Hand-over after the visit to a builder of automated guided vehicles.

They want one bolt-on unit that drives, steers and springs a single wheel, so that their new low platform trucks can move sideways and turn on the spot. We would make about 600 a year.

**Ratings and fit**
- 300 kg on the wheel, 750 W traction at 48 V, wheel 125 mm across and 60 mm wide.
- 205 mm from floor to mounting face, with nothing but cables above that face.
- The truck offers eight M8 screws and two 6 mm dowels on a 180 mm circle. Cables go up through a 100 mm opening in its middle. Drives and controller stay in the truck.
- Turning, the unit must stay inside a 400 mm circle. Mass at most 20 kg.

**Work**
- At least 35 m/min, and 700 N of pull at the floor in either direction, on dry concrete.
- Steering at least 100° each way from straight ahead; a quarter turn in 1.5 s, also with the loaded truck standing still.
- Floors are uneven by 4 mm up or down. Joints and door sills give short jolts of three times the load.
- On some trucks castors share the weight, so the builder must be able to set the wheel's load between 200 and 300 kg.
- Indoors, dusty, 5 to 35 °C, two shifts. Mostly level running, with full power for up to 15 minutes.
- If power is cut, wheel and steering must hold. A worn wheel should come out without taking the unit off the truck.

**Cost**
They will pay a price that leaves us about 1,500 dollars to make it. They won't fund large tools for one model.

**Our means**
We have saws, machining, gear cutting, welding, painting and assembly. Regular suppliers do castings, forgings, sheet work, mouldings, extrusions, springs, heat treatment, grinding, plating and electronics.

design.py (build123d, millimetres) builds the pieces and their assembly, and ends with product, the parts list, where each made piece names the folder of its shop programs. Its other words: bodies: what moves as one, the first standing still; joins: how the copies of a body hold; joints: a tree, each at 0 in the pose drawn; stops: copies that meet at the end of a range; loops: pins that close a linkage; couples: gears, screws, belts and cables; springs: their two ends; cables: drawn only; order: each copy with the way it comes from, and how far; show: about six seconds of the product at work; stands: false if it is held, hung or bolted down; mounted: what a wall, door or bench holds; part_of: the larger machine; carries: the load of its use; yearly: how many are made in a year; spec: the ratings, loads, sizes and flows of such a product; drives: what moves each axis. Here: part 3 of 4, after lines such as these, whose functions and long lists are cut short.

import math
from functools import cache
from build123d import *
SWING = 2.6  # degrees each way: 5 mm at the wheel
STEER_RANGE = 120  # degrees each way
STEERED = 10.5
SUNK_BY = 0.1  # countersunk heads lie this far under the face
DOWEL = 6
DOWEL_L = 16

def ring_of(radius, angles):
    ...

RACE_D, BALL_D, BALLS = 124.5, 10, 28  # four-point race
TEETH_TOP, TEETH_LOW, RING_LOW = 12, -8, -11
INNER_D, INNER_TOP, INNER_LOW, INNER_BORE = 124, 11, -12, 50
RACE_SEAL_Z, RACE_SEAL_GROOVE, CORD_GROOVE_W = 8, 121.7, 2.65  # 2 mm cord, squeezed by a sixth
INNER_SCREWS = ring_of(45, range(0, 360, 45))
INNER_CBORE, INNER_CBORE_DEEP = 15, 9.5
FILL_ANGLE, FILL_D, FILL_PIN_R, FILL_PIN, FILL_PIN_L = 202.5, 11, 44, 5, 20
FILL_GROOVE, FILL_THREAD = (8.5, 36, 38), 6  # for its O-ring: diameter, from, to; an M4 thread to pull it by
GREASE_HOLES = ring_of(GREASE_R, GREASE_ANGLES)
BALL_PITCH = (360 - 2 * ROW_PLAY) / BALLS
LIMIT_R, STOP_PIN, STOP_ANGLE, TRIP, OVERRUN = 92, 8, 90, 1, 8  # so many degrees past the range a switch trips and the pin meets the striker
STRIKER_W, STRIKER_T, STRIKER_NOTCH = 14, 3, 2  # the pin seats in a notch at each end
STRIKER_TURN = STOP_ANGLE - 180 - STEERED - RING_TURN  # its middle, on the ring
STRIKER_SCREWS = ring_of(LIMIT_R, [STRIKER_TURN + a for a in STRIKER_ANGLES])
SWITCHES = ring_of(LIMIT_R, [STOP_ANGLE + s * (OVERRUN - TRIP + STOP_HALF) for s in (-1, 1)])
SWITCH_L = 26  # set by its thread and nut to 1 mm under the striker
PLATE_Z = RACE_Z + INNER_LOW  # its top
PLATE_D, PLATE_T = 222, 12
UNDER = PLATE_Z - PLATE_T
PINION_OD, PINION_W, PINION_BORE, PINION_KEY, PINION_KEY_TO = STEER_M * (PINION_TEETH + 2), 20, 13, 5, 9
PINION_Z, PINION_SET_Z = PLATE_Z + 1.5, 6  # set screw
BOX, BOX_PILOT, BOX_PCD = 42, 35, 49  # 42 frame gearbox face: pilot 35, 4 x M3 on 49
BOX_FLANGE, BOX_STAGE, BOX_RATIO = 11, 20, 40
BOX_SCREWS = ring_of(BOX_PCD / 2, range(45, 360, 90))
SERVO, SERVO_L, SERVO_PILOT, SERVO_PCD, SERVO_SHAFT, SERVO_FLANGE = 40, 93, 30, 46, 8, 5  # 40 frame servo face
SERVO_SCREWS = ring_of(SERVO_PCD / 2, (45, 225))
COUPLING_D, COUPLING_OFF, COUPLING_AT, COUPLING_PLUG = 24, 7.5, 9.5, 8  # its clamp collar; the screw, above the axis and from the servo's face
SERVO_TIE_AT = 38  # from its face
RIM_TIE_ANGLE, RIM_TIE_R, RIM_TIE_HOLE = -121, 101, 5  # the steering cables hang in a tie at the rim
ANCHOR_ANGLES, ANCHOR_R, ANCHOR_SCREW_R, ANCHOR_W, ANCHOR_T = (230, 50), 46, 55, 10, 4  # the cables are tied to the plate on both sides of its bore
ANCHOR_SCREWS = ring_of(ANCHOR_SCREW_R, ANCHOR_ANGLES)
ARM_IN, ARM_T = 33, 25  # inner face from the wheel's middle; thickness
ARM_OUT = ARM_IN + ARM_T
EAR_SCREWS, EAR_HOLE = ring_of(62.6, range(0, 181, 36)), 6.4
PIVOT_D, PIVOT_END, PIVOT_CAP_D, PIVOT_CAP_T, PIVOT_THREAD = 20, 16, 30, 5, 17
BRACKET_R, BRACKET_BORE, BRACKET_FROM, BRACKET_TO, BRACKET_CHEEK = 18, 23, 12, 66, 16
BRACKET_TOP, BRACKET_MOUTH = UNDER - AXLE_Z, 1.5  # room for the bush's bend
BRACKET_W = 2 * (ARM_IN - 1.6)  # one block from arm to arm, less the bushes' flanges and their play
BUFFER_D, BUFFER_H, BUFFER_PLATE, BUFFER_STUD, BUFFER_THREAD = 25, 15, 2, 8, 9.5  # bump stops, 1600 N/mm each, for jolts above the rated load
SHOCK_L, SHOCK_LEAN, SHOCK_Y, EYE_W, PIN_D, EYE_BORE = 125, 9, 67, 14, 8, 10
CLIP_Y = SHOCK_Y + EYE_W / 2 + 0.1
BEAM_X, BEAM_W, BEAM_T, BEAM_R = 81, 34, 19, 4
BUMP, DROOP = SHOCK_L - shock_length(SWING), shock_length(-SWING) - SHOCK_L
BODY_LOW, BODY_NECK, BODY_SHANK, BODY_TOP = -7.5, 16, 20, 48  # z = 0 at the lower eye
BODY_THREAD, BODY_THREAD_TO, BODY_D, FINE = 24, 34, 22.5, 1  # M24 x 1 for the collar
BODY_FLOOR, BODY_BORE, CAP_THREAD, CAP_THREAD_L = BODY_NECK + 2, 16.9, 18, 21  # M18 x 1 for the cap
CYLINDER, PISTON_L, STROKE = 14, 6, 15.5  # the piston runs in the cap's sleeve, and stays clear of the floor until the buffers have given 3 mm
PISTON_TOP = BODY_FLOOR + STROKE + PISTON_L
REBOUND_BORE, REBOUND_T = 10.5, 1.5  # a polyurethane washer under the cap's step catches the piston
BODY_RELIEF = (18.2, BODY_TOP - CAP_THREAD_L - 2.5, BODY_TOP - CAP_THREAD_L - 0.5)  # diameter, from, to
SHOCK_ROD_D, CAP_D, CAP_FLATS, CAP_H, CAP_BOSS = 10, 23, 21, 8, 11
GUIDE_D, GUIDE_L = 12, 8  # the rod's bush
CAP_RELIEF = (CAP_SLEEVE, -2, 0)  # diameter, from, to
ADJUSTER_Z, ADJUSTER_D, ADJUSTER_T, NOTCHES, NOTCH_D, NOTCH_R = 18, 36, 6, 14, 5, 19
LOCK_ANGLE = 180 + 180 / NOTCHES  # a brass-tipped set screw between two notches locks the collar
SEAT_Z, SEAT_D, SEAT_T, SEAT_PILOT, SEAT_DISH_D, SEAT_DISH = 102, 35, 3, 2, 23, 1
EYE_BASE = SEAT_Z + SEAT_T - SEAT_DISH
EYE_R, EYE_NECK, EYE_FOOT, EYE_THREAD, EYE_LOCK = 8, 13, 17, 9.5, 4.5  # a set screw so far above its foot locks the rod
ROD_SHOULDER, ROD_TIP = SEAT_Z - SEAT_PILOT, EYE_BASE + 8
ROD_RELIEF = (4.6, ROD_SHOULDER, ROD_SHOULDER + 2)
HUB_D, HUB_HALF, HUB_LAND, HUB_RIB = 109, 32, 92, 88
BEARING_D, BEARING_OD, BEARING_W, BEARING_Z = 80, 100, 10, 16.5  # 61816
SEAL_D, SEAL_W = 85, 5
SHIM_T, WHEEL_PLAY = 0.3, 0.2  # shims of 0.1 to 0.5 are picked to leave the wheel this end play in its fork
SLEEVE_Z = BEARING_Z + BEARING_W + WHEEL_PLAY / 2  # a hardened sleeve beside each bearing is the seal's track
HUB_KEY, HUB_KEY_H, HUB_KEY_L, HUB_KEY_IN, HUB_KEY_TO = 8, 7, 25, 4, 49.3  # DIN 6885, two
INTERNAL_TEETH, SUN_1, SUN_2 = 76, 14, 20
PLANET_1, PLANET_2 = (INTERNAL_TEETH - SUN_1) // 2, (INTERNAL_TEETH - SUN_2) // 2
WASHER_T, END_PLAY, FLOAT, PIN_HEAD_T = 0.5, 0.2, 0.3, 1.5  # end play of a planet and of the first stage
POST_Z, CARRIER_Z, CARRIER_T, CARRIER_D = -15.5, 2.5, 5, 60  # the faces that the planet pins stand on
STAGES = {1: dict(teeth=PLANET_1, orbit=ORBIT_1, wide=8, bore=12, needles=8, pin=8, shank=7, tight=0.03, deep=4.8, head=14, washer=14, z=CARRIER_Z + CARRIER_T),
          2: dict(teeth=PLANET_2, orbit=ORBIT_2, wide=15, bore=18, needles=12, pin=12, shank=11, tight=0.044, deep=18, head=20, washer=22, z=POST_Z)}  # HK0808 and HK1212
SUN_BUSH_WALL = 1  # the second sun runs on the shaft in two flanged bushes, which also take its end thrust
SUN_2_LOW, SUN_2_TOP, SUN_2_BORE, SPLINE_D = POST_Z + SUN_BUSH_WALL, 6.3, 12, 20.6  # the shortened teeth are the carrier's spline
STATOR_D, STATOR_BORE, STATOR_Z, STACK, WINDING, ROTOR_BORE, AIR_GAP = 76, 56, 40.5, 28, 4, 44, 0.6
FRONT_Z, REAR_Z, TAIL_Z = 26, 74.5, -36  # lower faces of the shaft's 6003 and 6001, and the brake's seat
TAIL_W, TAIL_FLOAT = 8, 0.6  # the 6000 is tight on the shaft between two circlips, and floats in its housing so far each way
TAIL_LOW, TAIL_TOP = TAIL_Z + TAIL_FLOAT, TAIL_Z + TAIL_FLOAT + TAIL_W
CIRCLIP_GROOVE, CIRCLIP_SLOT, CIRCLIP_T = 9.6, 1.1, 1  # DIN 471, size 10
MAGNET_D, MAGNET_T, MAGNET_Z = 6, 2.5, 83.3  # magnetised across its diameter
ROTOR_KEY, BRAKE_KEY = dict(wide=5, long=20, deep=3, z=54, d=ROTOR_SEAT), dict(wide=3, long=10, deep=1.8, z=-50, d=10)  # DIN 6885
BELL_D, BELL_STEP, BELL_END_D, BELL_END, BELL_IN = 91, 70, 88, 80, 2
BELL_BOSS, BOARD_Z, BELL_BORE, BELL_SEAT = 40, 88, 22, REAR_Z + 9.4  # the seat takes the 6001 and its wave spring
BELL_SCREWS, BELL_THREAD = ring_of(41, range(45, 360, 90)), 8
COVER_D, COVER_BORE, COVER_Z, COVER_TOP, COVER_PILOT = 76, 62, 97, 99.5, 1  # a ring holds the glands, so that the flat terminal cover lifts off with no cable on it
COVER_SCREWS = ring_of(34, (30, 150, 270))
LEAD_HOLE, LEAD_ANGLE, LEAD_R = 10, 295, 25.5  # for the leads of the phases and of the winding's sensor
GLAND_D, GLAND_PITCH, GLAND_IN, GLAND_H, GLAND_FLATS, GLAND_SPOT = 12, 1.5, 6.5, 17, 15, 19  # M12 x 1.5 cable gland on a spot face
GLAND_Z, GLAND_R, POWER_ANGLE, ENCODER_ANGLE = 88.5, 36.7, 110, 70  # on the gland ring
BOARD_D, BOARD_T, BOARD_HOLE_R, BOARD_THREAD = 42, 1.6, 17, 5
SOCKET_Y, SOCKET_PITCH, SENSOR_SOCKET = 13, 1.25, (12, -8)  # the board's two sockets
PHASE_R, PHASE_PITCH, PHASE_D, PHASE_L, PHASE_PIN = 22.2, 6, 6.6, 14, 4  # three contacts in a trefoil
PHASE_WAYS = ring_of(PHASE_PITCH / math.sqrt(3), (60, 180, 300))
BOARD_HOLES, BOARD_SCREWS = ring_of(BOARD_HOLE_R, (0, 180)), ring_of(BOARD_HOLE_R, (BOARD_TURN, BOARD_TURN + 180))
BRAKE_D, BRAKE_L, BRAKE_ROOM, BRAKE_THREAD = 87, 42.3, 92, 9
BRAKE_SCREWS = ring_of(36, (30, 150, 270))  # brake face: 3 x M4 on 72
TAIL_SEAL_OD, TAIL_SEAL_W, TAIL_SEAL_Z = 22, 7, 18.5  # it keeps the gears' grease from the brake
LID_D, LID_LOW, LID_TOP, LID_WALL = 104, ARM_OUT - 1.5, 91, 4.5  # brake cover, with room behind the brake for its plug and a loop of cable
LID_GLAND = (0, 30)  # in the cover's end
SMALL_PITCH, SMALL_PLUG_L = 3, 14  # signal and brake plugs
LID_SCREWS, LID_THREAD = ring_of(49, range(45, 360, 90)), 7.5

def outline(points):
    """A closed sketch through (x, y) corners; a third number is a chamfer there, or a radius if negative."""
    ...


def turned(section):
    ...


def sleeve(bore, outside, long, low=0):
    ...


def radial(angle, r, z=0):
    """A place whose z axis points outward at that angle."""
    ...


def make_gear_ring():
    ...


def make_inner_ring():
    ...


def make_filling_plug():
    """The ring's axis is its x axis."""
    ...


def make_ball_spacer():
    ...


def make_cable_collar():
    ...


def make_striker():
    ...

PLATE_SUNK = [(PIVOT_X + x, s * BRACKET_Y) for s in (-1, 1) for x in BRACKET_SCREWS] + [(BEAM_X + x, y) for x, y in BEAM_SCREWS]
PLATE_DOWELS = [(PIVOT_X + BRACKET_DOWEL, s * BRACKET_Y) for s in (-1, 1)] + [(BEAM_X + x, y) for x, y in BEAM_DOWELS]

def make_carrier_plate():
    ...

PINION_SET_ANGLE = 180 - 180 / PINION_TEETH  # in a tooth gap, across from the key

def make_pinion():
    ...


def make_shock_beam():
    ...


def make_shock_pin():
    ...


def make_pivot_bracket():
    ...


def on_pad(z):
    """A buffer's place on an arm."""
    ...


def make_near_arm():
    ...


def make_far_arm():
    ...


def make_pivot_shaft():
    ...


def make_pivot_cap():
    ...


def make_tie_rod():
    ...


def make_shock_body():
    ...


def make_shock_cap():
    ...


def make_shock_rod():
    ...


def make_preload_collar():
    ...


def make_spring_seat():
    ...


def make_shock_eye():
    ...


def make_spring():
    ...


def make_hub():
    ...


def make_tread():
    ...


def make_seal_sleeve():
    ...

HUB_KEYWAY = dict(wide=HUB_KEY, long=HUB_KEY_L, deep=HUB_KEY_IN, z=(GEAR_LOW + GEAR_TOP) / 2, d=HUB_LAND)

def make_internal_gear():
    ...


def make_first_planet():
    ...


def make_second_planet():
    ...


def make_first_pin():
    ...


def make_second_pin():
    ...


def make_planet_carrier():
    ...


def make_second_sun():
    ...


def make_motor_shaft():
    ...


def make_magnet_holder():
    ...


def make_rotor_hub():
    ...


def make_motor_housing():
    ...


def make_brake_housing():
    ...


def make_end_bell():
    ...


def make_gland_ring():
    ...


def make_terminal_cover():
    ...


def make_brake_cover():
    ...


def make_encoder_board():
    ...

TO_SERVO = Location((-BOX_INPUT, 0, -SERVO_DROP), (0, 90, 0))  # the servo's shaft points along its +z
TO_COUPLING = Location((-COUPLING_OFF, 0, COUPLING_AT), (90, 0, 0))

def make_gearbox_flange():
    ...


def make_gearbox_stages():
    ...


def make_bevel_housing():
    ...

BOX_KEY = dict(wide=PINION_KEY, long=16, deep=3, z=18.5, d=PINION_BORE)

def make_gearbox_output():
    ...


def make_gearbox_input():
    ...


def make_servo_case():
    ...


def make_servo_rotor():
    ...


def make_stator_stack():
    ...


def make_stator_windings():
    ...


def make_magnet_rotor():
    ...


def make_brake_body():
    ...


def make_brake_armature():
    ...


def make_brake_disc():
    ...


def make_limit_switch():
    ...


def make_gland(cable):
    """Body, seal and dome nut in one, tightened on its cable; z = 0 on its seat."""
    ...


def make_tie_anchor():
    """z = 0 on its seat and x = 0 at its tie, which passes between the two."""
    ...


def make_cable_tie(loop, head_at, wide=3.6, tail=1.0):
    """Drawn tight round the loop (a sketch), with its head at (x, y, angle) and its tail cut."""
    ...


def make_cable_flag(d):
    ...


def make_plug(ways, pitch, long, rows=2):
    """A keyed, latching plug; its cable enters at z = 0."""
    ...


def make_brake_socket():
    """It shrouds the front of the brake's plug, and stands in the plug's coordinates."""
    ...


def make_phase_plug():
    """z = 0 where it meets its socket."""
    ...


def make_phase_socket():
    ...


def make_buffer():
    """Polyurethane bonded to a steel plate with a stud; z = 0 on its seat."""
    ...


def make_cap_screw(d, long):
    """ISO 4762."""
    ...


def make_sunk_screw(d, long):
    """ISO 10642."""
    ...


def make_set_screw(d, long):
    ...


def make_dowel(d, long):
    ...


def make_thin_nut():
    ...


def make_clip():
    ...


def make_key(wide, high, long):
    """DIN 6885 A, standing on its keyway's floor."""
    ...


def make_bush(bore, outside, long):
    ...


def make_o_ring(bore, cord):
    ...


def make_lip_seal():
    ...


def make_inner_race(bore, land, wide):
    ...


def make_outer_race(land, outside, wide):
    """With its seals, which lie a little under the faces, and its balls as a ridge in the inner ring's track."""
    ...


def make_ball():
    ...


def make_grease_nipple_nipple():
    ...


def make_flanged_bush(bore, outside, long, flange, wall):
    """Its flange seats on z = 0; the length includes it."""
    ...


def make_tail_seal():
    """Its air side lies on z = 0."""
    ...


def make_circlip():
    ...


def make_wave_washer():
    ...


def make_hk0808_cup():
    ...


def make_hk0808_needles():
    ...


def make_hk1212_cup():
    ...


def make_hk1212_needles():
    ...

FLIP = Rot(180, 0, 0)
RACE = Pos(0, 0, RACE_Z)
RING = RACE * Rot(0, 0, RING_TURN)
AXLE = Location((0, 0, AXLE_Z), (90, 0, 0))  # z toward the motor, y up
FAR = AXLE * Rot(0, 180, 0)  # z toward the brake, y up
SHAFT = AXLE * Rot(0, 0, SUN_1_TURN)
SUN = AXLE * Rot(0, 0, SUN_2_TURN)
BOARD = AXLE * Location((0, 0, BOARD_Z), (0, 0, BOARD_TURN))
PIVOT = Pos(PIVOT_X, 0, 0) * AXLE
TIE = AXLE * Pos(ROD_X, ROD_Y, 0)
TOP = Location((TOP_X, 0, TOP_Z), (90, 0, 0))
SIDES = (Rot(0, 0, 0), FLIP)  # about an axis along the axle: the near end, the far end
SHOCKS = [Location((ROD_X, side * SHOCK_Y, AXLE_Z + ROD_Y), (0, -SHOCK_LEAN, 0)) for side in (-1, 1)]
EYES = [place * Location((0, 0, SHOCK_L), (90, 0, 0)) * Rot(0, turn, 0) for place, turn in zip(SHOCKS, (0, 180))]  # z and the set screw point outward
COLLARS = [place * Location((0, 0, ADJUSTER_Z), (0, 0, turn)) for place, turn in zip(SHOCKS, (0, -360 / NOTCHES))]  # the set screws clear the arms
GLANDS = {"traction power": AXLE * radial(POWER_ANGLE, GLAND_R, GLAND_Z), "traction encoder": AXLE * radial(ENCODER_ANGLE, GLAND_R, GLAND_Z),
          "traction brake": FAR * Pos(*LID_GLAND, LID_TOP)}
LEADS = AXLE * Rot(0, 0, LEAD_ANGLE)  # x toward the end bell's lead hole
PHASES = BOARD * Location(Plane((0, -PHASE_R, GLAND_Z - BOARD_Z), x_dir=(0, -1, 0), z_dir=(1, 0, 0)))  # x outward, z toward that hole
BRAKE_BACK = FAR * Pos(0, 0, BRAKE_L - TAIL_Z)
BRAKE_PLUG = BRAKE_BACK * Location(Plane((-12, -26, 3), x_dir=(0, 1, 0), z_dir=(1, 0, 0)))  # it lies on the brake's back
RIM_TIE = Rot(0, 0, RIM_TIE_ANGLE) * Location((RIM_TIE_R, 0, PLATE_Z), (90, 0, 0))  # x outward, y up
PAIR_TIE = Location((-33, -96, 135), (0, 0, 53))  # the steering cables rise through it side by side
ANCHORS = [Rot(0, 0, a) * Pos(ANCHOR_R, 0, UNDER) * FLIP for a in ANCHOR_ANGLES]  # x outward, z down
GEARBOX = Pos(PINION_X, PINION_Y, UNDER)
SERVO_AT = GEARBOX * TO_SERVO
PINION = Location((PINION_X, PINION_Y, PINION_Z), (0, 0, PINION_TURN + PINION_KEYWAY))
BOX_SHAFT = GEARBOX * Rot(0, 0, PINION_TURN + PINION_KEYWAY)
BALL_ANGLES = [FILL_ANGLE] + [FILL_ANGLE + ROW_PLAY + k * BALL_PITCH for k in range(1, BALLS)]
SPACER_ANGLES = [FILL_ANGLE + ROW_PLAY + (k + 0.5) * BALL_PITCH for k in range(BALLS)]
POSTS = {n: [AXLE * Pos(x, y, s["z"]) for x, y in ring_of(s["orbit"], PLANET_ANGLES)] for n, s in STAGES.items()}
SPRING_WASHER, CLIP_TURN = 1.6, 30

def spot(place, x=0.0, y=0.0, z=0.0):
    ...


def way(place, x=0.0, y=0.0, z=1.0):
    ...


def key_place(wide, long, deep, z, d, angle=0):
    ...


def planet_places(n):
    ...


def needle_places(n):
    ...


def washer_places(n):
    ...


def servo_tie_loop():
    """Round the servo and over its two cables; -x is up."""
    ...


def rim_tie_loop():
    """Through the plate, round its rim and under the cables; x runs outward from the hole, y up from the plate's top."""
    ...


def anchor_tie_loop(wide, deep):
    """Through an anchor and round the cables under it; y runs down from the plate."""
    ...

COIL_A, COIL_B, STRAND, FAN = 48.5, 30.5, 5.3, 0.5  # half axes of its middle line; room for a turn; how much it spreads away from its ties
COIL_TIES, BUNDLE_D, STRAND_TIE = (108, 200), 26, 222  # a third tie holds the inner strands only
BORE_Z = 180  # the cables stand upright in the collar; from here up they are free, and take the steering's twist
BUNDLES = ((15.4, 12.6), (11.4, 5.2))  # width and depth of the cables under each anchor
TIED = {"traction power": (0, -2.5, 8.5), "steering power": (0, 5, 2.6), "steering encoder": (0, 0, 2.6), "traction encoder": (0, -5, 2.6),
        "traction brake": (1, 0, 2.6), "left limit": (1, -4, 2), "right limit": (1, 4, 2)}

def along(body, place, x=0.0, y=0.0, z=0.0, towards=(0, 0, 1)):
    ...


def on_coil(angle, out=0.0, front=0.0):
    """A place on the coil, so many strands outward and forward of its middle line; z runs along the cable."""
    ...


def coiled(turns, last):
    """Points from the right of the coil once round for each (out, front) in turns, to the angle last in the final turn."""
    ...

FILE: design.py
def lying(x, y, z, turn, rise=0):
    """A plug's place, from the collar's middle along the coil and behind it; z points out of its mouth."""
    return Rot(0, 0, 39) * Pos(x, y, z) * Rot(0, 0, turn) * Rot(0, 90 - rise, 0) * Rot(0, 0, 90)


# name: diameter, colour, place in the bore, turns in the coil, angle at which it leaves the coil, its plug
HARNESS = {
    "traction power": (8, "black", (-7, 4), [(1.5, -1.6), (1.8, -3.3)], 155, lying(-2, 43, 211, 0)),
    "steering power": (5, "black", (-10, -4), [(1, -0.6), (-1, -0.6)], 245, lying(24, -4, 240, 0, 47)),
    "steering encoder": (5, "black", (-4, -5), [(0, -1.7), (0, 1)], 245, lying(8, 15, 221, 8)),
    "traction encoder": (5, "grey", (1, -8), [(0, 2), (0.9, 1.5), (1.8, 1)], 245, lying(14, 16, 210, 5)),
    "traction brake": (5, "grey", (-2, 10), [(-0.9, 1.5), (-0.9, 0.5), (0.9, 0.5)], 245, lying(12, 1, 211, 0)),
    "left limit": (3, "grey", (2, 3), [(0, 0), (-1.7, 0.9)], 245, lying(-16, 19, 211, 5)),
    "right limit": (3, "grey", (1, -1), [(1.8, 0.1), (-1.7, 0)], 245, lying(16, -8, 211, -3)),
}
FLAGS = [on_coil(angle, *strand) * Rot(0, 0, -80) for angle, strand in ((158, (-0.9, 1.5)), (94, (-0.9, 1.5)), (78, (-0.9, 1.5)), (54, (-0.9, 1.5)))]


def harness(name, start):
    """A cable from its start through its anchor's tie, up through the collar and round the coil to its plug."""
    (d, colour, (x, y), turns, last, plug), (anchor, across, down) = HARNESS[name], TIED[name]
    rising = [along("carrier", ANCHORS[anchor], 0, across, ANCHOR_T + down, (-1, 0, 0)), ["carrier", [x, y, BORE_Z], [0, 0, 1]]]
    return {"d": d, "finish": {"black": "black rubber", "grey": "#aaa7b0 plastic"}[colour], "through": start + rising + coiled(turns, last) + [along("vehicle", plug)]}


def under_plate(*points):
    """Points (x, y, depth under the plate, direction) that lead a cable past the buffers."""
    return [["carrier", [x, y, UNDER - deep], list(towards)] for x, y, deep, towards in points]


def from_gland(name):
    return [along("arms", GLANDS[name], z=-GLAND_IN), along("arms", GLANDS[name], z=GLAND_H)]


def from_switch(x, y):
    return [["carrier", [x, y, PLATE_Z - SWITCH_L], [0, 0, -1]], *under_plate((x + 11, y - 6, 25, (1, -0.5, 0)))]


def from_servo(start, y, z, side):
    """Forward under the servo's tie, up in a loop, and through the tie at the plate's rim."""
    return [start, along("carrier", SERVO_AT, -z, y, -SERVO_TIE_AT), along("carrier", PAIR_TIE, 2.5 * side), along("carrier", RIM_TIE, 5.2, 2.7 * side - PLATE_T - 5.4),
            *under_plate((-63 + 2.5 * side, -68, 4, (0.3, 1, 0)))]


def wire(d, colour, *points):
    """A lead or core inside the wheel unit; each point is (place, x, y, z, direction)."""
    return {"d": d, "finish": f"{colour} plastic", "through": [along("arms", *point) for point in points]}


def from_windings(r, across):
    top = STATOR_Z + STACK + WINDING
    return [(LEADS, STATOR_BORE / 2 + 1, across, top - 0.5, (-0.6, 0, 1)), (LEADS, r, across, BELL_END - 1)]


def phase_wires(k):
    """A lead from the windings to the phases' socket, and the power cable's core from their plug to its gland."""
    (x, y), mouth = PHASE_WAYS[k], ring_of(1.7, [120 * k])[0]
    return [wire(2.8, "black", *from_windings(LEAD_R + 1, 3 * k - 3), (PHASES, x, y, PHASE_L, (0, 0, -1))),
            wire(2.8, "black", (PHASES, x, y, -PHASE_L, (0, 0, -1)), (BOARD, -23.5, -9.5, GLAND_Z - BOARD_Z - y, (0, 1, 0)), (GLANDS["traction power"], *mouth, -GLAND_IN))]


def encoder_pair(k):
    """Two of the encoder cable's cores, in a loop from the board's socket to their gland."""
    x, z = 2 * SOCKET_PITCH * (k - 2.5), BOARD_T + 2
    return wire(1.3, "grey", (BOARD, x, SOCKET_Y + 3, z, (0, 1, 0)), (BOARD, x / 2 - 8, SOCKET_Y + 8.5 + k, z, (-1, 0, 0)), (GLANDS["traction encoder"], *ring_of(1.5, [60 * k])[0], -GLAND_IN))


def brake_wires(side):
    """A lead from the coil's back to the brake's socket, and the brake cable's core in a loop from its plug to the cover's gland."""
    x = side * SMALL_PITCH / 2
    return [wire(1.3, "black", (BRAKE_BACK, 31, x - 17, 0), (BRAKE_BACK, 25, x - 21, 5, (-1, -0.6, 0)), (BRAKE_PLUG, x, 0, 1.5 * SMALL_PLUG_L, (0, 0, -1))),
            wire(1.3, "grey", (BRAKE_PLUG, x, 0, 0, (0, 0, -1)), (BRAKE_BACK, x - 27, -6, 2, (0, 1, 0)), (BRAKE_BACK, x / 2 - 5, LID_GLAND[1] - 3 - x / 2, 1, (1, 0.6, 0)),
                 (GLANDS["traction brake"], 0, -x / 2, -GLAND_IN))]


if __name__ == "__main__":
    ball, spacer, dowel, clip, o_ring = make_ball(), make_ball_spacer(), make_dowel(DOWEL, DOWEL_L), make_clip(), make_o_ring(121, 2)
    inner_screw, sunk_screw, arm_screw = make_cap_screw(8, 25), make_sunk_screw(8, 25), make_cap_screw(6, 25)
    box_screw, servo_screw, bell_screw, cover_screw, lid_screw = make_cap_screw(3, 20), make_cap_screw(4, 12), make_cap_screw(3, 30), make_sunk_screw(3, 25), make_cap_screw(3, 40)
    brake_screw, board_screw, striker_screw, pivot_screw = make_cap_screw(4, 50), make_cap_screw(2.5, 6), make_sunk_screw(4, 10), make_sunk_screw(6, 20)
    switch, nut, buffer, shock_pin, pivot_cap = make_limit_switch(), make_thin_nut(), make_buffer(), make_shock_pin(), make_pivot_cap()
    pivot_bush, eye_bush, lock_washer = make_flanged_bush(PIVOT_D, BRACKET_BORE, 16.5, 30, BRACKET_MOUTH), make_bush(PIN_D, EYE_BORE, 12), sleeve(6.1, 9.9, SPRING_WASHER)
    shock_body, shock_cap, shock_rod, shock_eye = make_shock_body(), make_shock_cap(), make_shock_rod(), make_shock_eye()
    collar, seat, spring, piston_ring, eye_spacer = make_preload_collar(), make_spring_seat(), make_spring(), make_o_ring(10.5, 2), sleeve(8.4, 16, 1.6)
    collar_screw, eye_screw, guide_bush = make_set_screw(3, 5), make_set_screw(3, 4), make_bush(SHOCK_ROD_D, GUIDE_D, GUIDE_L)
    wheel_inner, wheel_outer, lip_seal = make_inner_race(BEARING_D, 87, BEARING_W), make_outer_race(87, BEARING_OD, BEARING_W), make_lip_seal()
    rebound_washer, seal_sleeve, wheel_shim = sleeve(REBOUND_BORE, CYLINDER + 0.2, REBOUND_T), make_seal_sleeve(), sleeve(BEARING_D + 0.2, BEARING_OD, SHIM_T)
    hub_key, sun_bush, circlip = make_key(HUB_KEY, HUB_KEY_H, HUB_KEY_L), make_flanged_bush(10.03, SUN_2_BORE, 9, 18, SUN_BUSH_WALL), make_circlip()
    planet, pin = {1: make_first_planet(), 2: make_second_planet()}, {1: make_first_pin(), 2: make_second_pin()}
    cup, needles = {1: make_hk0808_cup(), 2: make_hk1212_cup()}, {1: make_hk0808_needles(), 2: make_hk1212_needles()}
    washer = {n: sleeve(s["pin"] + 0.05, s["washer"], WASHER_T) for n, s in STAGES.items()}
    signal_gland, flag, anchor, encoder_plug, signal_plug = make_gland(5), make_cable_flag(5), make_tie_anchor(), make_plug(12, SMALL_PITCH, SMALL_PLUG_L), make_plug(4, SMALL_PITCH, SMALL_PLUG_L)
    coil_tie = make_cable_tie(outline([(x, y, -BUNDLE_D / 4) for x, y in ring_of(BUNDLE_D / 2 / math.cos(math.pi / 6), range(0, 360, 60))]), (0, BUNDLE_D / 2, 90))
    assembly = Compound(children=[
        RING * make_gear_ring(),  # Gear ring-1
        RING * Rot(0, 0, STRIKER_TURN) * Pos(0, 0, TEETH_LOW) * FLIP * make_striker(),  # Striker-1
        *[RING * Pos(x, y, TEETH_LOW - STRIKER_T + SUNK_BY) * FLIP * striker_screw for x, y in STRIKER_SCREWS],  # Striker screw
        *[RACE * radial(a, RACE_D / 2) * ball for a in BALL_ANGLES],  # Ball
        *[RACE * radial(a, RACE_D / 2 * math.cos(math.radians(BALL_PITCH / 2))) * Rot(90, 0, 0) * spacer for a in SPACER_ANGLES],  # Ball spacer
        RACE * make_inner_ring(),  # Inner ring-1
        *[RACE * Pos(0, 0, z) * o_ring for z in (-RACE_SEAL_Z, RACE_SEAL_Z)],  # Race seal
        RACE * radial(FILL_ANGLE, 0) * make_filling_plug(),  # Filling plug-1
        RACE * radial(FILL_ANGLE, sum(FILL_GROOVE[1:]) / 2) * make_o_ring(8, 1.5),  # Plug seal-1
        RACE * Pos(*ring_of(FILL_PIN_R, [FILL_ANGLE])[0], INNER_TOP - FILL_PIN_L) * make_dowel(FILL_PIN, FILL_PIN_L),  # Plug pin-1
        Pos(*GREASE_HOLES[0], PLATE_Z) * FLIP * make_grease_nipple_nipple(),  # Grease nipple-1
        Pos(*GREASE_HOLES[1], PLATE_Z) * FLIP * make_cap_screw(6, 6),  # Grease outlet screw-1
        RACE * Pos(0, 0, INNER_TOP) * make_cable_collar(),  # Cable collar-1
        *[RACE * Pos(x, y, INNER_TOP - INNER_CBORE_DEEP) * inner_screw for x, y in INNER_SCREWS],  # Ring screw
        Pos(0, 0, PLATE_Z) * make_carrier_plate(),  # Carrier plate-1
        *[Pos(x, y, PLATE_Z - SUNK_BY) * sunk_screw for x, y in PLATE_SUNK],  # Plate screw
        *[Pos(x, y, UNDER - DOWEL_L / 2) * dowel for x, y in PLATE_DOWELS],  # Dowel
        Pos(*ring_of(LIMIT_R, [STOP_ANGLE])[0], PLATE_Z + STRIKER_T - 14) * make_dowel(STOP_PIN, 14),  # Stop pin-1
        *[Pos(x, y, PLATE_Z) * switch for x, y in SWITCHES],  # Limit switch
        *[Pos(x, y, UNDER) * FLIP * nut for x, y in SWITCHES],  # Switch nut
        *[place * anchor for place in ANCHORS],  # Tie anchor
        *[Pos(x, y, UNDER - ANCHOR_T + SUNK_BY) * FLIP * striker_screw for x, y in ANCHOR_SCREWS],  # Anchor screw
        ANCHORS[0] * Rot(90, 90, 0) * make_cable_tie(anchor_tie_loop(*BUNDLES[0]), (BUNDLES[0][0] / 2, 9, 0)),  # Near cable tie-1
        ANCHORS[1] * Rot(90, 90, 0) * make_cable_tie(anchor_tie_loop(*BUNDLES[1]), (BUNDLES[1][0] / 2, 6, 0)),  # Far cable tie-1
        GEARBOX * make_gearbox_flange(),  # Gearbox flange-1
        GEARBOX * make_gearbox_stages(),  # Gearbox stages-1
        GEARBOX * make_bevel_housing(),  # Bevel housing-1
        BOX_SHAFT * make_gearbox_output(),  # Gearbox output-1
        SERVO_AT * make_gearbox_input(),  # Gearbox input-1
        SERVO_AT * TO_COUPLING * Pos(0, 0, 4) * make_cap_screw(3, 10),  # Coupling screw-1
        SERVO_AT * TO_COUPLING * Pos(0, 0, BOX / 2) * make_set_screw(COUPLING_PLUG, 5),  # Coupling plug-1
        *[GEARBOX * Pos(x, y, -BOX_FLANGE) * FLIP * box_screw for x, y in BOX_SCREWS],  # Gearbox screw
        BOX_SHAFT * key_place(**BOX_KEY) * make_key(5, 5, 16),  # Pinion key-1
        PINION * make_pinion(),  # Pinion-1
        PINION * radial(PINION_SET_ANGLE, PINION_BORE / 2 + 9.99, PINION_SET_Z) * make_set_screw(4, 10),  # Pinion set screw-1
        SERVO_AT * make_servo_case(),  # Steering servo-1
        SERVO_AT * make_servo_rotor(),  # Servo rotor-1
        *[SERVO_AT * Pos(x, y, -SERVO_FLANGE) * FLIP * servo_screw for x, y in SERVO_SCREWS],  # Servo screw
        SERVO_AT * Pos(0, 0, -SERVO_TIE_AT) * make_cable_tie(servo_tie_loop(), (19.4, -19.4, -45)),  # Servo tie-1
        PAIR_TIE * make_cable_tie(SlotOverall(10, 5), (5, 0, 0), 2.5),  # Pair tie-1
        RIM_TIE * make_cable_tie(rim_tie_loop(), (PLATE_D / 2 - RIM_TIE_R, -3, 0), 2.5, 2),  # Rim tie-1
        Pos(BEAM_X, 0, UNDER) * make_shock_beam(),  # Shock beam-1
        *[TOP * side * Pos(0, 0, ARM_OUT) * shock_pin for side in SIDES],  # Shock pin
        PIVOT * make_pivot_bracket(),  # Pivot bracket-1
        *[PIVOT * side * Pos(0, 0, BRACKET_W / 2) * pivot_bush for side in SIDES],  # Pivot bush
        PIVOT * make_pivot_shaft(),  # Pivot shaft-1
        *[PIVOT * side * Pos(0, 0, ARM_OUT - PIVOT_CAP_T) * pivot_cap for side in SIDES],  # Pivot cap
        *[PIVOT * side * Pos(0, 0, ARM_OUT - SUNK_BY) * pivot_screw for side in SIDES],  # Pivot screw
        AXLE * Pos(0, 0, ARM_IN) * make_near_arm(),  # Near arm-1
        AXLE * Pos(0, 0, -ARM_IN) * make_far_arm(),  # Far arm-1
        *[AXLE * on_pad(side * (ARM_IN + ARM_T / 2)) * buffer for side in (1, -1)],  # Buffer
        *[side * Pos(x, y, ARM_OUT) * lock_washer for side in (AXLE, FAR) for x, y in EAR_SCREWS],  # Lock washer
        *[side * Pos(x, y, ARM_OUT + SPRING_WASHER) * arm_screw for side in (AXLE, FAR) for x, y in EAR_SCREWS],  # Arm screw
        TIE * make_tie_rod(),  # Tie rod-1
        *[TIE * side * Pos(0, 0, ARM_OUT) * eye_spacer for side in SIDES],  # Eye spacer
        *[axis * side * Location((0, 0, CLIP_Y), (0, 0, CLIP_TURN)) * clip for axis in (TIE, TOP) for side in SIDES],  # Clip
        *[place * shock_body for place in SHOCKS],  # Shock body
        *[place * Pos(0, 0, BODY_TOP) * shock_cap for place in SHOCKS],  # Shock cap
        *[place * Pos(0, 0, BODY_TOP + CAP_BOSS - GUIDE_L - 0.3) * guide_bush for place in SHOCKS],  # Guide bush
        *[place * Pos(0, 0, PISTON_TOP + DROOP) * rebound_washer for place in SHOCKS],  # Rebound washer
        *[place * collar for place in COLLARS],  # Preload collar
        *[place * radial(LOCK_ANGLE, BODY_THREAD / 2 + 4.99, ADJUSTER_T / 2) * collar_screw for place in COLLARS],  # Collar screw
        *[place * Pos(0, 0, ADJUSTER_Z + ADJUSTER_T) * spring for place in SHOCKS],  # Spring
        *[place * shock_rod for place in SHOCKS],  # Shock rod
        *[place * Pos(0, 0, PISTON_TOP - PISTON_L / 2) * piston_ring for place in SHOCKS],  # Piston ring
        *[place * Pos(0, 0, SEAT_Z) * seat for place in SHOCKS],  # Spring seat
        *[place * shock_eye for place in EYES],  # Shock eye
        *[place * Pos(0, EYE_BASE + EYE_LOCK - SHOCK_L, EYE_W / 2 - 0.01) * eye_screw for place in EYES],  # Eye screw
        *[place * Location((0, 6, z), (90, 0, 0)) * eye_bush for z in (0, SHOCK_L) for place in SHOCKS],  # Eye bush
        AXLE * make_hub(),  # Hub-1
        AXLE * make_tread(),  # Tread-1
        AXLE * make_internal_gear(),  # Internal gear-1
        *[AXLE * key_place(**HUB_KEYWAY, angle=a) * hub_key for a in (0, 180)],  # Hub key
        *[side * Pos(0, 0, BEARING_Z) * wheel_outer for side in (AXLE, FAR)],  # Wheel bearing outer
        *[side * Pos(0, 0, BEARING_Z) * wheel_inner for side in (AXLE, FAR)],  # Wheel bearing inner
        *[side * Pos(0, 0, HUB_HALF - SEAL_W) * lip_seal for side in (AXLE, FAR)],  # Hub seal
        *[side * Pos(0, 0, SLEEVE_Z) * seal_sleeve for side in (AXLE, FAR)],  # Seal sleeve
        *[side * Pos(0, 0, ARM_IN - SHIM_T) * wheel_shim for side in (AXLE, FAR)],  # Wheel shim
        *[place * planet[1] for place in planet_places(1)],  # First planet
        *[place * cup[1] for place in needle_places(1)],  # First needle cup
        *[place * needles[1] for place in needle_places(1)],  # First needles
        *[place * washer[1] for place in washer_places(1)],  # First thrust washer
        *[place * pin[1] for place in POSTS[1]],  # First pin
        *[place * planet[2] for place in planet_places(2)],  # Second planet
        *[place * cup[2] for place in needle_places(2)],  # Second needle cup
        *[place * needles[2] for place in needle_places(2)],  # Second needles
        *[place * washer[2] for place in washer_places(2)],  # Second thrust washer
        *[place * pin[2] for place in POSTS[2]],  # Second pin
        SUN * Pos(0, 0, CARRIER_Z) * make_planet_carrier(),  # Planet carrier-1
        SUN * make_second_sun(),  # Second sun-1
        *[SUN * Pos(0, 0, z) * side * sun_bush for z, side in zip((SUN_2_TOP, SUN_2_LOW), SIDES)],  # Sun bush
        SHAFT * make_motor_shaft(),  # Motor shaft-1
        SHAFT * key_place(**ROTOR_KEY) * make_key(5, 5, 20),  # Rotor key-1
        SHAFT * key_place(**BRAKE_KEY) * make_key(3, 3, 10),  # Brake key-1
        SHAFT * make_rotor_hub(),  # Rotor hub-1
        SHAFT * Pos(0, 0, STATOR_Z - 2) * make_magnet_rotor(),  # Magnet rotor-1
        SHAFT * make_magnet_holder(),  # Magnet holder-1
        SHAFT * Pos(0, 0, MAGNET_Z) * turned([(0, 0), (MAGNET_D, 0, 0.2), (MAGNET_D, MAGNET_T, 0.2), (0, MAGNET_T)]),  # Encoder magnet-1
        AXLE * Pos(0, 0, STATOR_Z) * make_stator_stack(),  # Stator-1
        AXLE * Pos(0, 0, STATOR_Z) * make_stator_windings(),  # Windings-1
        AXLE * Pos(0, 0, FRONT_Z) * make_inner_race(17, 22.8, 10),  # Front bearing inner-1
        AXLE * Pos(0, 0, FRONT_Z) * make_outer_race(22.8, 35, 10),  # Front bearing outer-1
        AXLE * Pos(0, 0, REAR_Z) * make_inner_race(12, 17.1, 8),  # Rear bearing inner-1
        AXLE * Pos(0, 0, REAR_Z) * make_outer_race(17.1, 28, 8),  # Rear bearing outer-1
        AXLE * Pos(0, 0, REAR_Z + 8) * make_wave_washer(),  # Wave spring-1
        AXLE * Pos(0, 0, TAIL_LOW) * make_inner_race(10, 15.1, TAIL_W),  # Tail bearing inner-1
        AXLE * Pos(0, 0, TAIL_LOW) * make_outer_race(15.1, 26, TAIL_W),  # Tail bearing outer-1
        *[SHAFT * Pos(0, 0, z) * circlip for z in (TAIL_TOP, TAIL_LOW - CIRCLIP_T)],  # Circlip
        AXLE * Pos(0, 0, -TAIL_SEAL_Z - TAIL_SEAL_W) * make_tail_seal(),  # Tail seal-1
        AXLE * make_motor_housing(),  # Motor housing-1
        AXLE * make_end_bell(),  # End bell-1
        *[AXLE * Pos(x, y, BELL_END) * bell_screw for x, y in BELL_SCREWS],  # Bell screw
        BOARD * make_encoder_board(),  # Encoder board-1
        *[AXLE * Pos(x, y, BOARD_Z + BOARD_T) * board_screw for x, y in BOARD_SCREWS],  # Board screw
        AXLE * make_gland_ring(),  # Gland ring-1
        PHASES * make_phase_socket(),  # Phase socket-1
        PHASES * make_phase_plug(),  # Phase plug-1
        AXLE * make_terminal_cover(),  # Terminal cover-1
        *[AXLE * Pos(x, y, COVER_TOP - SUNK_BY) * cover_screw for x, y in COVER_SCREWS],  # Cover screw
        GLANDS["traction power"] * make_gland(8),  # Power gland-1
        *[GLANDS[name] * signal_gland for name in ("traction encoder", "traction brake")],  # Signal gland
        FAR * make_brake_housing(),  # Brake housing-1
        FAR * Pos(0, 0, -TAIL_Z) * make_brake_body(),  # Brake body-1
        FAR * Pos(0, 0, -TAIL_Z) * make_brake_armature(),  # Brake armature-1
        SHAFT * Pos(0, 0, TAIL_Z) * FLIP * make_brake_disc(),  # Brake disc-1
        *[FAR * Pos(x, y, BRAKE_L - TAIL_Z) * brake_screw for x, y in BRAKE_SCREWS],  # Brake screw
        BRAKE_PLUG * make_brake_socket(),  # Brake socket-1
        BRAKE_PLUG * make_plug(2, SMALL_PITCH, SMALL_PLUG_L, 1),  # Brake plug-1
        FAR * make_brake_cover(),  # Brake cover-1
        *[FAR * Pos(x, y, LID_TOP) * lid_screw for x, y in LID_SCREWS],  # Brake cover screw
        *[on_coil(a) * coil_tie for a in COIL_TIES],  # Coil tie
        on_coil(STRAND_TIE, -0.9, 1) * make_cable_tie(SlotOverall(2 * STRAND, STRAND), (-STRAND / 2, -STRAND / 2, -90)),  # Strand tie-1
        HARNESS["steering power"][-1] * Pos(0, 0, -7) * make_cable_tie(Circle(2.5), (0, 2.5, 90), 2.5, 2),  # Plug tie-1
        *[place * flag for place in FLAGS],  # Cable flag
        HARNESS["traction power"][-1] * make_plug(3, 10, 34, 1),  # Traction plug-1
        HARNESS["steering power"][-1] * make_plug(6, 4.2, 20),  # Steering plug-1
        *[plug * encoder_plug for name, (*_, plug) in HARNESS.items() if "encoder" in name],  # Encoder plug
        *[plug * signal_plug for name, (*_, plug) in HARNESS.items() if "limit" in name or "brake" in name],  # Signal plug
    ])

# ---------------------------------------------------------------- product
def made(folder, material, finish, **more):
    return {"folder": folder, "material": material, "finish": finish, **more}


def bought(name, finish, material=None, grams=None, **more):
    return {"bought": name, "finish": finish, **({"material": material, "grams": grams} if material else {}), **more}

def thread(male, d, pitch, start, end):
    return {"male": male, "d": d, "pitch": pitch, "from": list(start), "to": list(end)}


def copies(name, *numbers):
    return [f"{name}-{k}" for k in (numbers if len(numbers) > 1 else range(1, numbers[0] + 1))]


ALU, HARD_ALU, CASE, C45, STAINLESS = "aluminium 6061-T6", "aluminium 7075-T6", "case-hardening steel 16MnCr5", "steel C45", "stainless steel 303"
BRASS, LINED = "brass C360", "mild steel strip with sintered bronze and PTFE lining"
ALLOY, PIN_STEEL = "alloy steel 42CrMo4", "stainless steel 420"  # both bought hardened and tempered, to a yield of 600 MPa or more
SILVER, BLACK_ALU, BLACK = "aluminium", "black paint", "blackened steel"
GEARBOX_NAME = "right-angle planetary gearbox, 42 frame, 40:1, 15 N m rated, 45 N m peak, shaft 13, for a 40 frame servo"
SERVO_NAME = "servo motor, 40 frame, 48 V 100 W 3000 rpm 0.32 N m, with 24 V brake and absolute encoder"
MOTOR_NAME = "frameless servo motor 76 x 28, 8 poles, 48 V 750 W 3000 rpm 2.39 N m, with PT1000 winding sensor"
BRAKE_NAME = "spring-applied brake 4 N m, 24 V, bore 10, 87 x 42.3, flange"
PHASE_PAIR = "keyed plug and socket, 3 ways, 4 mm contacts, 45 A, 90 A peak, 120 C"
BRAKE_PAIR = "keyed latching plug and socket, 2 ways, pitch 3, 5 A, 105 C"
WHEEL_BEARING = "thin section ball bearing 61816-2RS, 80 x 100 x 10, 15 kN"
NEEDLE_NAMES = {1: "drawn cup needle bearing HK0808, 8 x 12 x 8", 2: "drawn cup needle bearing HK1212, 12 x 18 x 12"}

pieces = {
    "Gear ring": made("gear_ring", ALLOY, BLACK),
    "Inner ring": made("inner_ring", ALLOY, BLACK),
    "Filling plug": made("filling_plug", ALLOY, "steel"),
    "Ball spacer": made("ball_spacer", "PA6", "white plastic"),
    "Cable collar": made("cable_collar", "acetal (POM)", "black plastic"),
    "Striker": made("striker", "structural steel S355", "zinc steel"),
    "Carrier plate": made("carrier_plate", ALU, SILVER),
    "Pinion": made("pinion", C45, BLACK),
    "Shock beam": made("shock_beam", ALU, SILVER),
    "Shock pin": made("shock_pin", PIN_STEEL, "stainless steel"),
    "Pivot bracket": made("pivot_bracket", ALU, SILVER),
    "Pivot shaft": made("pivot_shaft", C45, "nickel"),
    "Pivot cap": made("pivot_cap", C45, BLACK),
    "Near arm": made("near_arm", ALU, SILVER),
    "Far arm": made("far_arm", ALU, SILVER),
    "Tie rod": made("tie_rod", PIN_STEEL, "stainless steel"),
    "Shock body": made("shock_body", ALU, SILVER, threads=[thread(True, BODY_THREAD, FINE, (0, 0, BODY_NECK), (0, 0, BODY_THREAD_TO)),
                                                           thread(False, CAP_THREAD, FINE, (0, 0, BODY_RELIEF[2]), (0, 0, BODY_TOP))]),
    "Shock cap": made("shock_cap", ALU, "black anodised aluminium", threads=[thread(True, CAP_THREAD, FINE, (0, 0, -CAP_THREAD_L), (0, 0, CAP_RELIEF[1]))]),
    "Preload collar": made("preload_collar", ALU, SILVER, threads=[thread(False, BODY_THREAD, FINE, (0, 0, 0), (0, 0, ADJUSTER_T))]),
    "Spring": made("spring", "spring steel", "black paint"),
    "Shock rod": made("shock_rod", STAINLESS, "stainless steel", threads=[thread(True, 6, 1, (0, 0, ROD_RELIEF[2]), (0, 0, ROD_TIP))]),
    "Spring seat": made("spring_seat", ALU, SILVER),
    "Shock eye": made("shock_eye", ALU, SILVER, threads=[thread(False, 6, 1, (0, EYE_BASE - SHOCK_L, 0), (0, EYE_BASE - SHOCK_L + EYE_THREAD, 0))]),
    "Hub": made("hub", ALU, SILVER),
    "Tread": made("tread", "TPU", "#f5a623 plastic"),
    "Seal sleeve": made("seal_sleeve", PIN_STEEL, "stainless steel"),
    "Internal gear": made("internal_gear", CASE, "steel"),
    "First planet": made("first_planet", CASE, "steel"),
    "Second planet": made("second_planet", CASE, "steel"),
    "First pin": made("first_pin", CASE, "steel"),
    "Second pin": made("second_pin", CASE, "steel"),
    "Planet carrier": made("planet_carrier", ALLOY, "steel"),
    "Second sun": made("second_sun", CASE, "steel"),
    "Motor shaft": made("motor_shaft", CASE, "steel"),
    "Magnet holder": made("magnet_holder", BRASS, "brass"),
    "Rotor hub": made("rotor_hub", C45, "steel"),
    "Motor housing": made("motor_housing", HARD_ALU, SILVER),
    "Brake housing": made("brake_housing", HARD_ALU, SILVER),
    "End bell": made("end_bell", ALU, BLACK_ALU),
    "Gland ring": made("gland_ring", ALU, BLACK_ALU),
    "Terminal cover": made("terminal_cover", ALU, BLACK_ALU),
    "Brake cover": made("brake_cover", ALU, BLACK_ALU),
    "Encoder board": made("encoder_board", "FR4", "green"),
    "Gearbox flange": bought(GEARBOX_NAME, BLACK_ALU, "aluminium", 70),
    "Gearbox stages": bought(GEARBOX_NAME, "nickel", "steel", 380),
    "Bevel housing": bought(GEARBOX_NAME, BLACK_ALU, "aluminium", 290, threads=[thread(False, 4, 0.7, spot(TO_SERVO, x, y), spot(TO_SERVO, x, y, 10)) for x, y in SERVO_SCREWS]
                            + [thread(False, COUPLING_PLUG, 1.25, *[spot(TO_SERVO * TO_COUPLING, z=z) for z in (BOX / 2, 13)])]),
    "Gearbox output": bought(GEARBOX_NAME, BLACK, "steel", 120),
    "Gearbox input": bought(GEARBOX_NAME, "steel", "steel", 75, threads=[thread(False, 3, 0.5, *[spot(TO_COUPLING, z=z) for z in (-0.5, -9)])]),
    "Steering servo": bought(SERVO_NAME, "black paint", "aluminium", 520),
    "Servo rotor": bought(SERVO_NAME, "steel", "steel", 100),
    "Stator": bought(MOTOR_NAME, "steel", "laminated silicon steel with copper in its slots", 395),
    "Windings": bought(MOTOR_NAME, "copper", "copper, potted", 90),
    "Magnet rotor": bought(MOTOR_NAME, "nickel", "steel ring with neodymium magnets", 200),
    "Brake body": bought(BRAKE_NAME, "zinc steel", "mild steel S235", 876),
    "Brake armature": bought(BRAKE_NAME, "steel", "mild steel S235", 207),
    "Brake disc": bought(BRAKE_NAME, "black", "steel hub, aluminium disc with linings", 80),
    "Limit switch": bought("inductive proximity switch M8 x 1, flush, 2 mm, 24 V PNP", "nickel", "brass", 9, threads=[thread(True, 8, 1, (0, 0, 0), (0, 0, 3 - SWITCH_L))]),
    "Encoder magnet": bought("MAGNET 6x2.5", "nickel"),
    "Ball": bought("BALL 10", "steel"),
    "Wheel bearing outer": bought(WHEEL_BEARING, "steel", "bearing steel", 89),
    "Wheel bearing inner": bought(WHEEL_BEARING, "steel", "bearing steel", 63),
    **{f"{where} bearing {ring}": bought(f"BEARING {size}", "steel") for where, size in (("Front", 6003), ("Rear", 6001), ("Tail", 6000)) for ring in ("inner", "outer")},  # all 2RS
    "First needle cup": bought(NEEDLE_NAMES[1], "steel", "case-hardened sheet steel", 1.5),
    "First needles": bought(NEEDLE_NAMES[1], "steel", "bearing steel", 1.2),
    "Second needle cup": bought(NEEDLE_NAMES[2], "steel", "case-hardened sheet steel", 5.5),
    "Second needles": bought(NEEDLE_NAMES[2], "steel", "bearing steel", 4.5),
    "First thrust washer": bought("hardened shim ring 8 x 14 x 0.5, DIN 988", "steel", "spring steel", 0.4),
    "Second thrust washer": bought("hardened shim ring 12 x 22 x 0.5", "steel", "spring steel", 1),
    "Wheel shim": bought("shim ring 80 x 100 x 0.3, steel, DIN 988", "steel", "spring steel", 6.6),
    "Circlip": bought("shaft circlip DIN 471 10 x 1, groove 9.6 x 1.1", BLACK, "spring steel", 0.427),
    "Wave spring": bought("wave spring washer for bearing 6001, 27.6 x 23 x 0.3, 40 N", "steel", "spring steel", 0.43, flexible=True),
    "Sun bush": bought("flanged composite bush 10 x 12 x 9, flange 18", "steel", LINED, 3.39),
    "Guide bush": bought("wrapped composite bush 10 x 12 x 8", "steel", LINED, 2.1),
    "Eye bush": bought("wrapped composite bush 8 x 10 x 12", "steel", LINED, 2.5),
    "Pivot bush": bought("flanged composite bush 20 x 23 x 16.5, flange 30", "steel", LINED, 16),
    "Hub seal": bought("radial shaft seal 85 x 100 x 5, NBR", "black rubber", "rubber NBR", 14),
    "Tail seal": bought("rotary shaft seal 10 x 22 x 7, type A, FKM", "black rubber", "rubber FKM", 4.6),
    "Buffer": bought("polyurethane buffer 25 x 15, 90 Shore A, on a steel plate with stud M6 x 8", "black rubber", "polyurethane rubber", 17,
                     threads=[thread(True, 6, 1, (0, 0, -BUFFER_STUD), (0, 0, 0))]),
    "Rebound washer": bought("polyurethane washer 10.5 x 14.2 x 1.5, 90 Shore A", "black rubber", "polyurethane rubber", 0.13),
    "Race seal": bought("ORING 121x2", "black rubber"),
    "Piston ring": bought("ORING 10.5x2", "black rubber"),
    "Plug seal": bought("ORING 8x1.5", "black rubber"),
    "Grease nipple": bought("grease nipple M6, DIN 71412 A, straight", "zinc steel", "zinc steel", 3.1, threads=[thread(True, 6, 1, (0, 0, -5.5), (0, 0, 0))]),
    **{name: bought(f"compact brass gland M12 x 1.5, 15 across flats, for cable {size} mm", "nickel", "brass", 13, threads=[thread(True, GLAND_D, GLAND_PITCH, (0, 0, -GLAND_IN), (0, 0, 0))])
       for name, size in (("Power gland", "6.5 to 8"), ("Signal gland", "4.5 to 6"))},
    "Tie anchor": bought("screw-on cable tie anchor 20 x 10 x 4, for M4", "black plastic", "PA6", 0.7),
    **{name: bought("cable tie 3.6 x 140", "black plastic", "PA6", 0.3) for name in ("Near cable tie", "Far cable tie")},
    "Servo tie": bought("cable tie 3.6 x 200", "black plastic", "PA6", 0.8),
    "Coil tie": bought("cable tie 3.6 x 140", "black plastic", "PA6", 0.5),
    "Cable flag": bought("wrap-round cable marker flag", "yellow plastic", "PVC", 0.2),
    "Traction plug": bought("keyed latching power plug, 3 ways, pitch 10, 75 A", "white plastic", "PA6", 22),
    **{name: bought(PHASE_PAIR, "yellow plastic", "PA6-GF30", 4) for name in ("Phase plug", "Phase socket")},
    **{name: bought(BRAKE_PAIR, "black plastic", "PA6-GF30", 0.7) for name in ("Brake plug", "Brake socket")},
    "Steering plug": bought("keyed latching plug, 6 ways, pitch 4.2, 9 A", "white plastic", "PA6", 3.5),
    "Encoder plug": bought("keyed latching plug, 12 ways, pitch 3, 5 A", "black plastic", "PA6", 2.5),
    "Signal plug": bought("keyed latching plug, 4 ways, pitch 3, 5 A", "black plastic", "PA6", 1),
    "Rim tie": bought("cable tie 2.5 x 100", "black plastic", "PA6", 0.3),
    **{name: bought("cable tie 2.5 x 60", "black plastic", "PA6", 0.15) for name in ("Plug tie", "Pair tie")},
    "Strand tie": bought("cable tie 3.6 x 100", "black plastic", "PA6", 0.25),
    **{name: bought(f"parallel key DIN6885 A {size}, steel C45", "steel", C45, grams) for name, size, grams in (
        ("Hub key", "8 x 7 x 25", 10), ("Rotor key", "5 x 5 x 20", 3.7), ("Pinion key", "5 x 5 x 16", 2.9), ("Brake key", "3 x 3 x 10", 0.7))},
    "Lock washer": bought("spring lock washer M6, DIN 7980, square section, 6.1 x 9.9 x 1.6", "zinc steel", "spring steel", 0.6),
    "Eye spacer": bought("NYLON M8", "black plastic"),
    "Collar screw": bought("brass-tipped socket set screw M3 x 5", BLACK, "steel", 0.2, threads=[thread(True, 3, 0.5, (0, 0, -5), (0, 0, 0))]),
    **{name: bought(size, BLACK) for name, size in {
        "Ring screw": "ISO4762 M8x25", "Arm screw": "ISO4762 M6x25", "Gearbox screw": "ISO4762 M3x20", "Servo screw": "ISO4762 M4x12", "Bell screw": "ISO4762 M3x30",
        "Cover screw": "ISO10642 M3x25", "Brake cover screw": "ISO4762 M3x40", "Brake screw": "ISO4762 M4x50", "Board screw": "ISO4762 M2.5x6", "Plate screw": "ISO10642 M8x25",
        "Pivot screw": "ISO10642 M6x20", "Striker screw": "ISO10642 M4x10", "Pinion set screw": "ISO4026 M4x10",
        "Coupling screw": "ISO4762 M3x10", "Coupling plug": "ISO4026 M8x5", "Anchor screw": "ISO10642 M4x10", "Grease outlet screw": "ISO4762 M6x6", "Clip": "DIN6799 6"}.items()},
    **{name: bought(size, "steel") for name, size in {"Dowel": "ISO2338 6x16", "Stop pin": "ISO2338 8x14", "Plug pin": "ISO2338 5x20", "Switch nut": "ISO4035 M8x1", "Eye screw": "ISO4026 M3x4"}.items()},
}

X, NEAR, AWAY, ABOVE, BELOW = [1, 0, 0], [0, -1, 0], [0, 1, 0], [0, 0, 1], [0, 0, -1]
THREE = (1, 2, 3)

bodies = {
    "vehicle": ["Gear ring-1", "Striker-1", *copies("Striker screw", 4)],
    "balls": copies("Ball", BALLS) + copies("Ball spacer", BALLS),
    "carrier": ["Inner ring-1", *copies("Race seal", 2), "Filling plug-1", "Plug seal-1", "Plug pin-1", "Grease nipple-1", "Grease outlet screw-1", "Cable collar-1",
                *copies("Ring screw", 8), "Carrier plate-1", *copies("Tie anchor", 2), *copies("Anchor screw", 2), "Near cable tie-1", "Far cable tie-1",
                *copies("Plate screw", 6), *copies("Dowel", 4), "Stop pin-1", *copies("Limit switch", 2), *copies("Switch nut", 2), "Gearbox flange-1", "Gearbox stages-1",
                "Bevel housing-1", "Coupling plug-1", *copies("Gearbox screw", 4), "Steering servo-1", *copies("Servo screw", 2), "Servo tie-1", "Pair tie-1", "Rim tie-1", "Shock beam-1",
                *copies("Shock pin", 2), *copies("Clip", 3, 4), "Pivot bracket-1", *copies("Pivot bush", 2)],
    "pinion": ["Gearbox output-1", "Pinion key-1", "Pinion-1", "Pinion set screw-1"],
    "servo rotor": ["Gearbox input-1", "Coupling screw-1", "Servo rotor-1"],
    "arms": ["Near arm-1", "Far arm-1", "Pivot shaft-1", *copies("Pivot cap", 2), *copies("Pivot screw", 2), *copies("Lock washer", 12), *copies("Arm screw", 12), "Tie rod-1",
             *copies("Eye spacer", 2), *copies("Clip", 2), *copies("Wheel bearing inner", 2), "Motor housing-1", "Stator-1", "Windings-1", "Front bearing outer-1",
             "Rear bearing outer-1", "Tail bearing outer-1", "Wave spring-1", "End bell-1", *copies("Bell screw", 4), "Encoder board-1", *copies("Board screw", 2),
             "Terminal cover-1", *copies("Cover screw", 3), "Power gland-1", *copies("Signal gland", 2), "Brake housing-1", "Brake body-1", "Brake armature-1",
             *copies("Brake screw", 3), "Brake cover-1", *copies("Brake cover screw", 4), *copies("Second pin", 3), *copies("Second needles", 3),
             *copies("Second thrust washer", 6), *copies("Buffer", 2), *copies("Seal sleeve", 2), *copies("Wheel shim", 2), "Tail seal-1", "Gland ring-1", "Phase socket-1", "Phase plug-1",
             "Brake socket-1", "Brake plug-1"],
    "wheel": ["Hub-1", "Tread-1", "Internal gear-1", *copies("Hub key", 2), *copies("Wheel bearing outer", 2), *copies("Hub seal", 2)],
    "planet carrier": ["Planet carrier-1", "Second sun-1", *copies("Sun bush", 2), *copies("First pin", 3), *copies("First needles", 3), *copies("First thrust washer", 6)],
    **{f"{stage.lower()} planet {k}": [f"{stage} planet-{k}", f"{stage} needle cup-{k}"] for stage in ("First", "Second") for k in THREE},
    "traction rotor": ["Motor shaft-1", "Rotor key-1", "Brake key-1", "Rotor hub-1", "Magnet rotor-1", "Encoder magnet-1", "Front bearing inner-1", "Rear bearing inner-1",
                       "Tail bearing inner-1", *copies("Circlip", 2), "Magnet holder-1", "Brake disc-1"],
    **{f"shock body {k}": [f"Shock body-{k}", f"Shock cap-{k}", f"Guide bush-{k}", f"Rebound washer-{k}", f"Preload collar-{k}", f"Collar screw-{k}", f"Eye bush-{k}", f"Spring-{k}"]
       for k in (1, 2)},
    **{f"shock rod {k}": [f"Shock rod-{k}", f"Piston ring-{k}", f"Spring seat-{k}", f"Shock eye-{k}", f"Eye screw-{k}", f"Eye bush-{k + 2}"] for k in (1, 2)},
}

# Every screw, the buffers, the shocks' caps and rods and the glands are set with medium thread lock; the wheel bearings' outer rings, the internal gear and the second pins also get retaining compound.
# The seats of the end bell, the gland ring and both covers are closed with flange sealant
joins = [
    *[[a, b, "press"] for a, b in [
        ("Plug pin-1", "Inner ring-1"), ("Stop pin-1", "Carrier plate-1"), ("Tie rod-1", "Near arm-1"), ("Tie rod-1", "Far arm-1"),
        ("Internal gear-1", "Hub-1"), ("Second sun-1", "Planet carrier-1"), ("Tail seal-1", "Brake housing-1"), ("Rotor hub-1", "Motor shaft-1"),
        *[(f"{where} bearing inner-1", "Motor shaft-1") for where in ("Front", "Rear", "Tail")],
        ("Front bearing outer-1", "Motor housing-1"), *[(f"Dowel-{k}", "Carrier plate-1") for k in (1, 2, 3, 4)],
        *[pair for k in (1, 2) for pair in ((f"Shock pin-{k}", "Shock beam-1"), (f"Pivot bush-{k}", "Pivot bracket-1"), (f"Eye bush-{k}", f"Shock body-{k}"),
                                            (f"Eye bush-{k + 2}", f"Shock eye-{k}"), (f"Guide bush-{k}", f"Shock cap-{k}"), (f"Rebound washer-{k}", f"Shock cap-{k}"),
                                            (f"Wheel bearing outer-{k}", "Hub-1"), (f"Hub seal-{k}", "Hub-1"), (f"Sun bush-{k}", "Second sun-1"))],
        *[pair for k in THREE for pair in ((f"First pin-{k}", "Planet carrier-1"), (f"Second pin-{k}", "Brake housing-1"), (f"First needle cup-{k}", f"First planet-{k}"),
                                           (f"Second needle cup-{k}", f"Second planet-{k}"))]]],
    ["Stator-1", "Motor housing-1", "glue"], ["Magnet rotor-1", "Rotor hub-1", "glue"], ["Magnet holder-1", "Motor shaft-1", "glue"], ["Encoder magnet-1", "Magnet holder-1", "glue"],
    ["Seal sleeve-1", "Motor housing-1", "glue"], ["Seal sleeve-2", "Brake housing-1", "glue"],
    ["Tread-1", "Hub-1", "overmould"], ["Gearbox input-1", "Servo rotor-1", "clamp"],
    ["Servo tie-1", "Steering servo-1", "tie"], ["Rim tie-1", "Carrier plate-1", "tie"], ["Near cable tie-1", "Tie anchor-1", "tie"], ["Far cable tie-1", "Tie anchor-2", "tie"],
    ["Cable collar-1", "Inner ring-1", "snap"], *[[circlip, "Motor shaft-1", "snap"] for circlip in copies("Circlip", 2)],
    *[[f"Clip-{k}", pin, "snap"] for k, pin in enumerate(("Tie rod-1", "Tie rod-1", "Shock pin-1", "Shock pin-2"), 1)],
]


def hinge(name, on, moves, place, **more):
    return {"name": name, "type": "hinge", "on": on, "moves": moves, "at": spot(place), "axis": way(place), **more}


joints = [
    hinge("steer", "vehicle", "carrier", RACE, range=[-STEER_RANGE - STEERED, STEER_RANGE - STEERED]),  # the controller's range; switches and stop pin lie beyond it
    hinge("balls", "vehicle", "balls", RACE),
    hinge("pinion", "carrier", "pinion", PINION),
    hinge("servo rotor", "carrier", "servo rotor", SERVO_AT),
    hinge("suspension", "carrier", "arms", PIVOT, range=[-SWING, SWING], holds_by="load"),
    hinge("wheel", "arms", "wheel", AXLE),
    hinge("planet carrier", "arms", "planet carrier", AXLE),
    hinge("traction rotor", "arms", "traction rotor", AXLE),
    *[hinge(f"first planet {k}", "planet carrier", f"first planet {k}", POSTS[1][k - 1]) for k in THREE],
    *[hinge(f"second planet {k}", "arms", f"second planet {k}", POSTS[2][k - 1]) for k in THREE],
    *[hinge(f"shock pivot {k}", "arms", f"shock body {k}", place * Rot(90, 0, 0)) for k, place in enumerate(SHOCKS, 1)],
    *[{"name": f"shock stroke {k}", "type": "slide", "on": f"shock body {k}", "moves": f"shock rod {k}", "at": spot(place, z=PISTON_TOP), "axis": way(place), "range": [-BUMP, DROOP]}
      for k, place in enumerate(SHOCKS, 1)],
]

CARRIER_RATIO = -INTERNAL_TEETH / SUN_2  # turns of the planet carrier for one of the wheel
FIRST_RATIO = (1 - CARRIER_RATIO) * INTERNAL_TEETH / PLANET_1  # and of a first planet on it
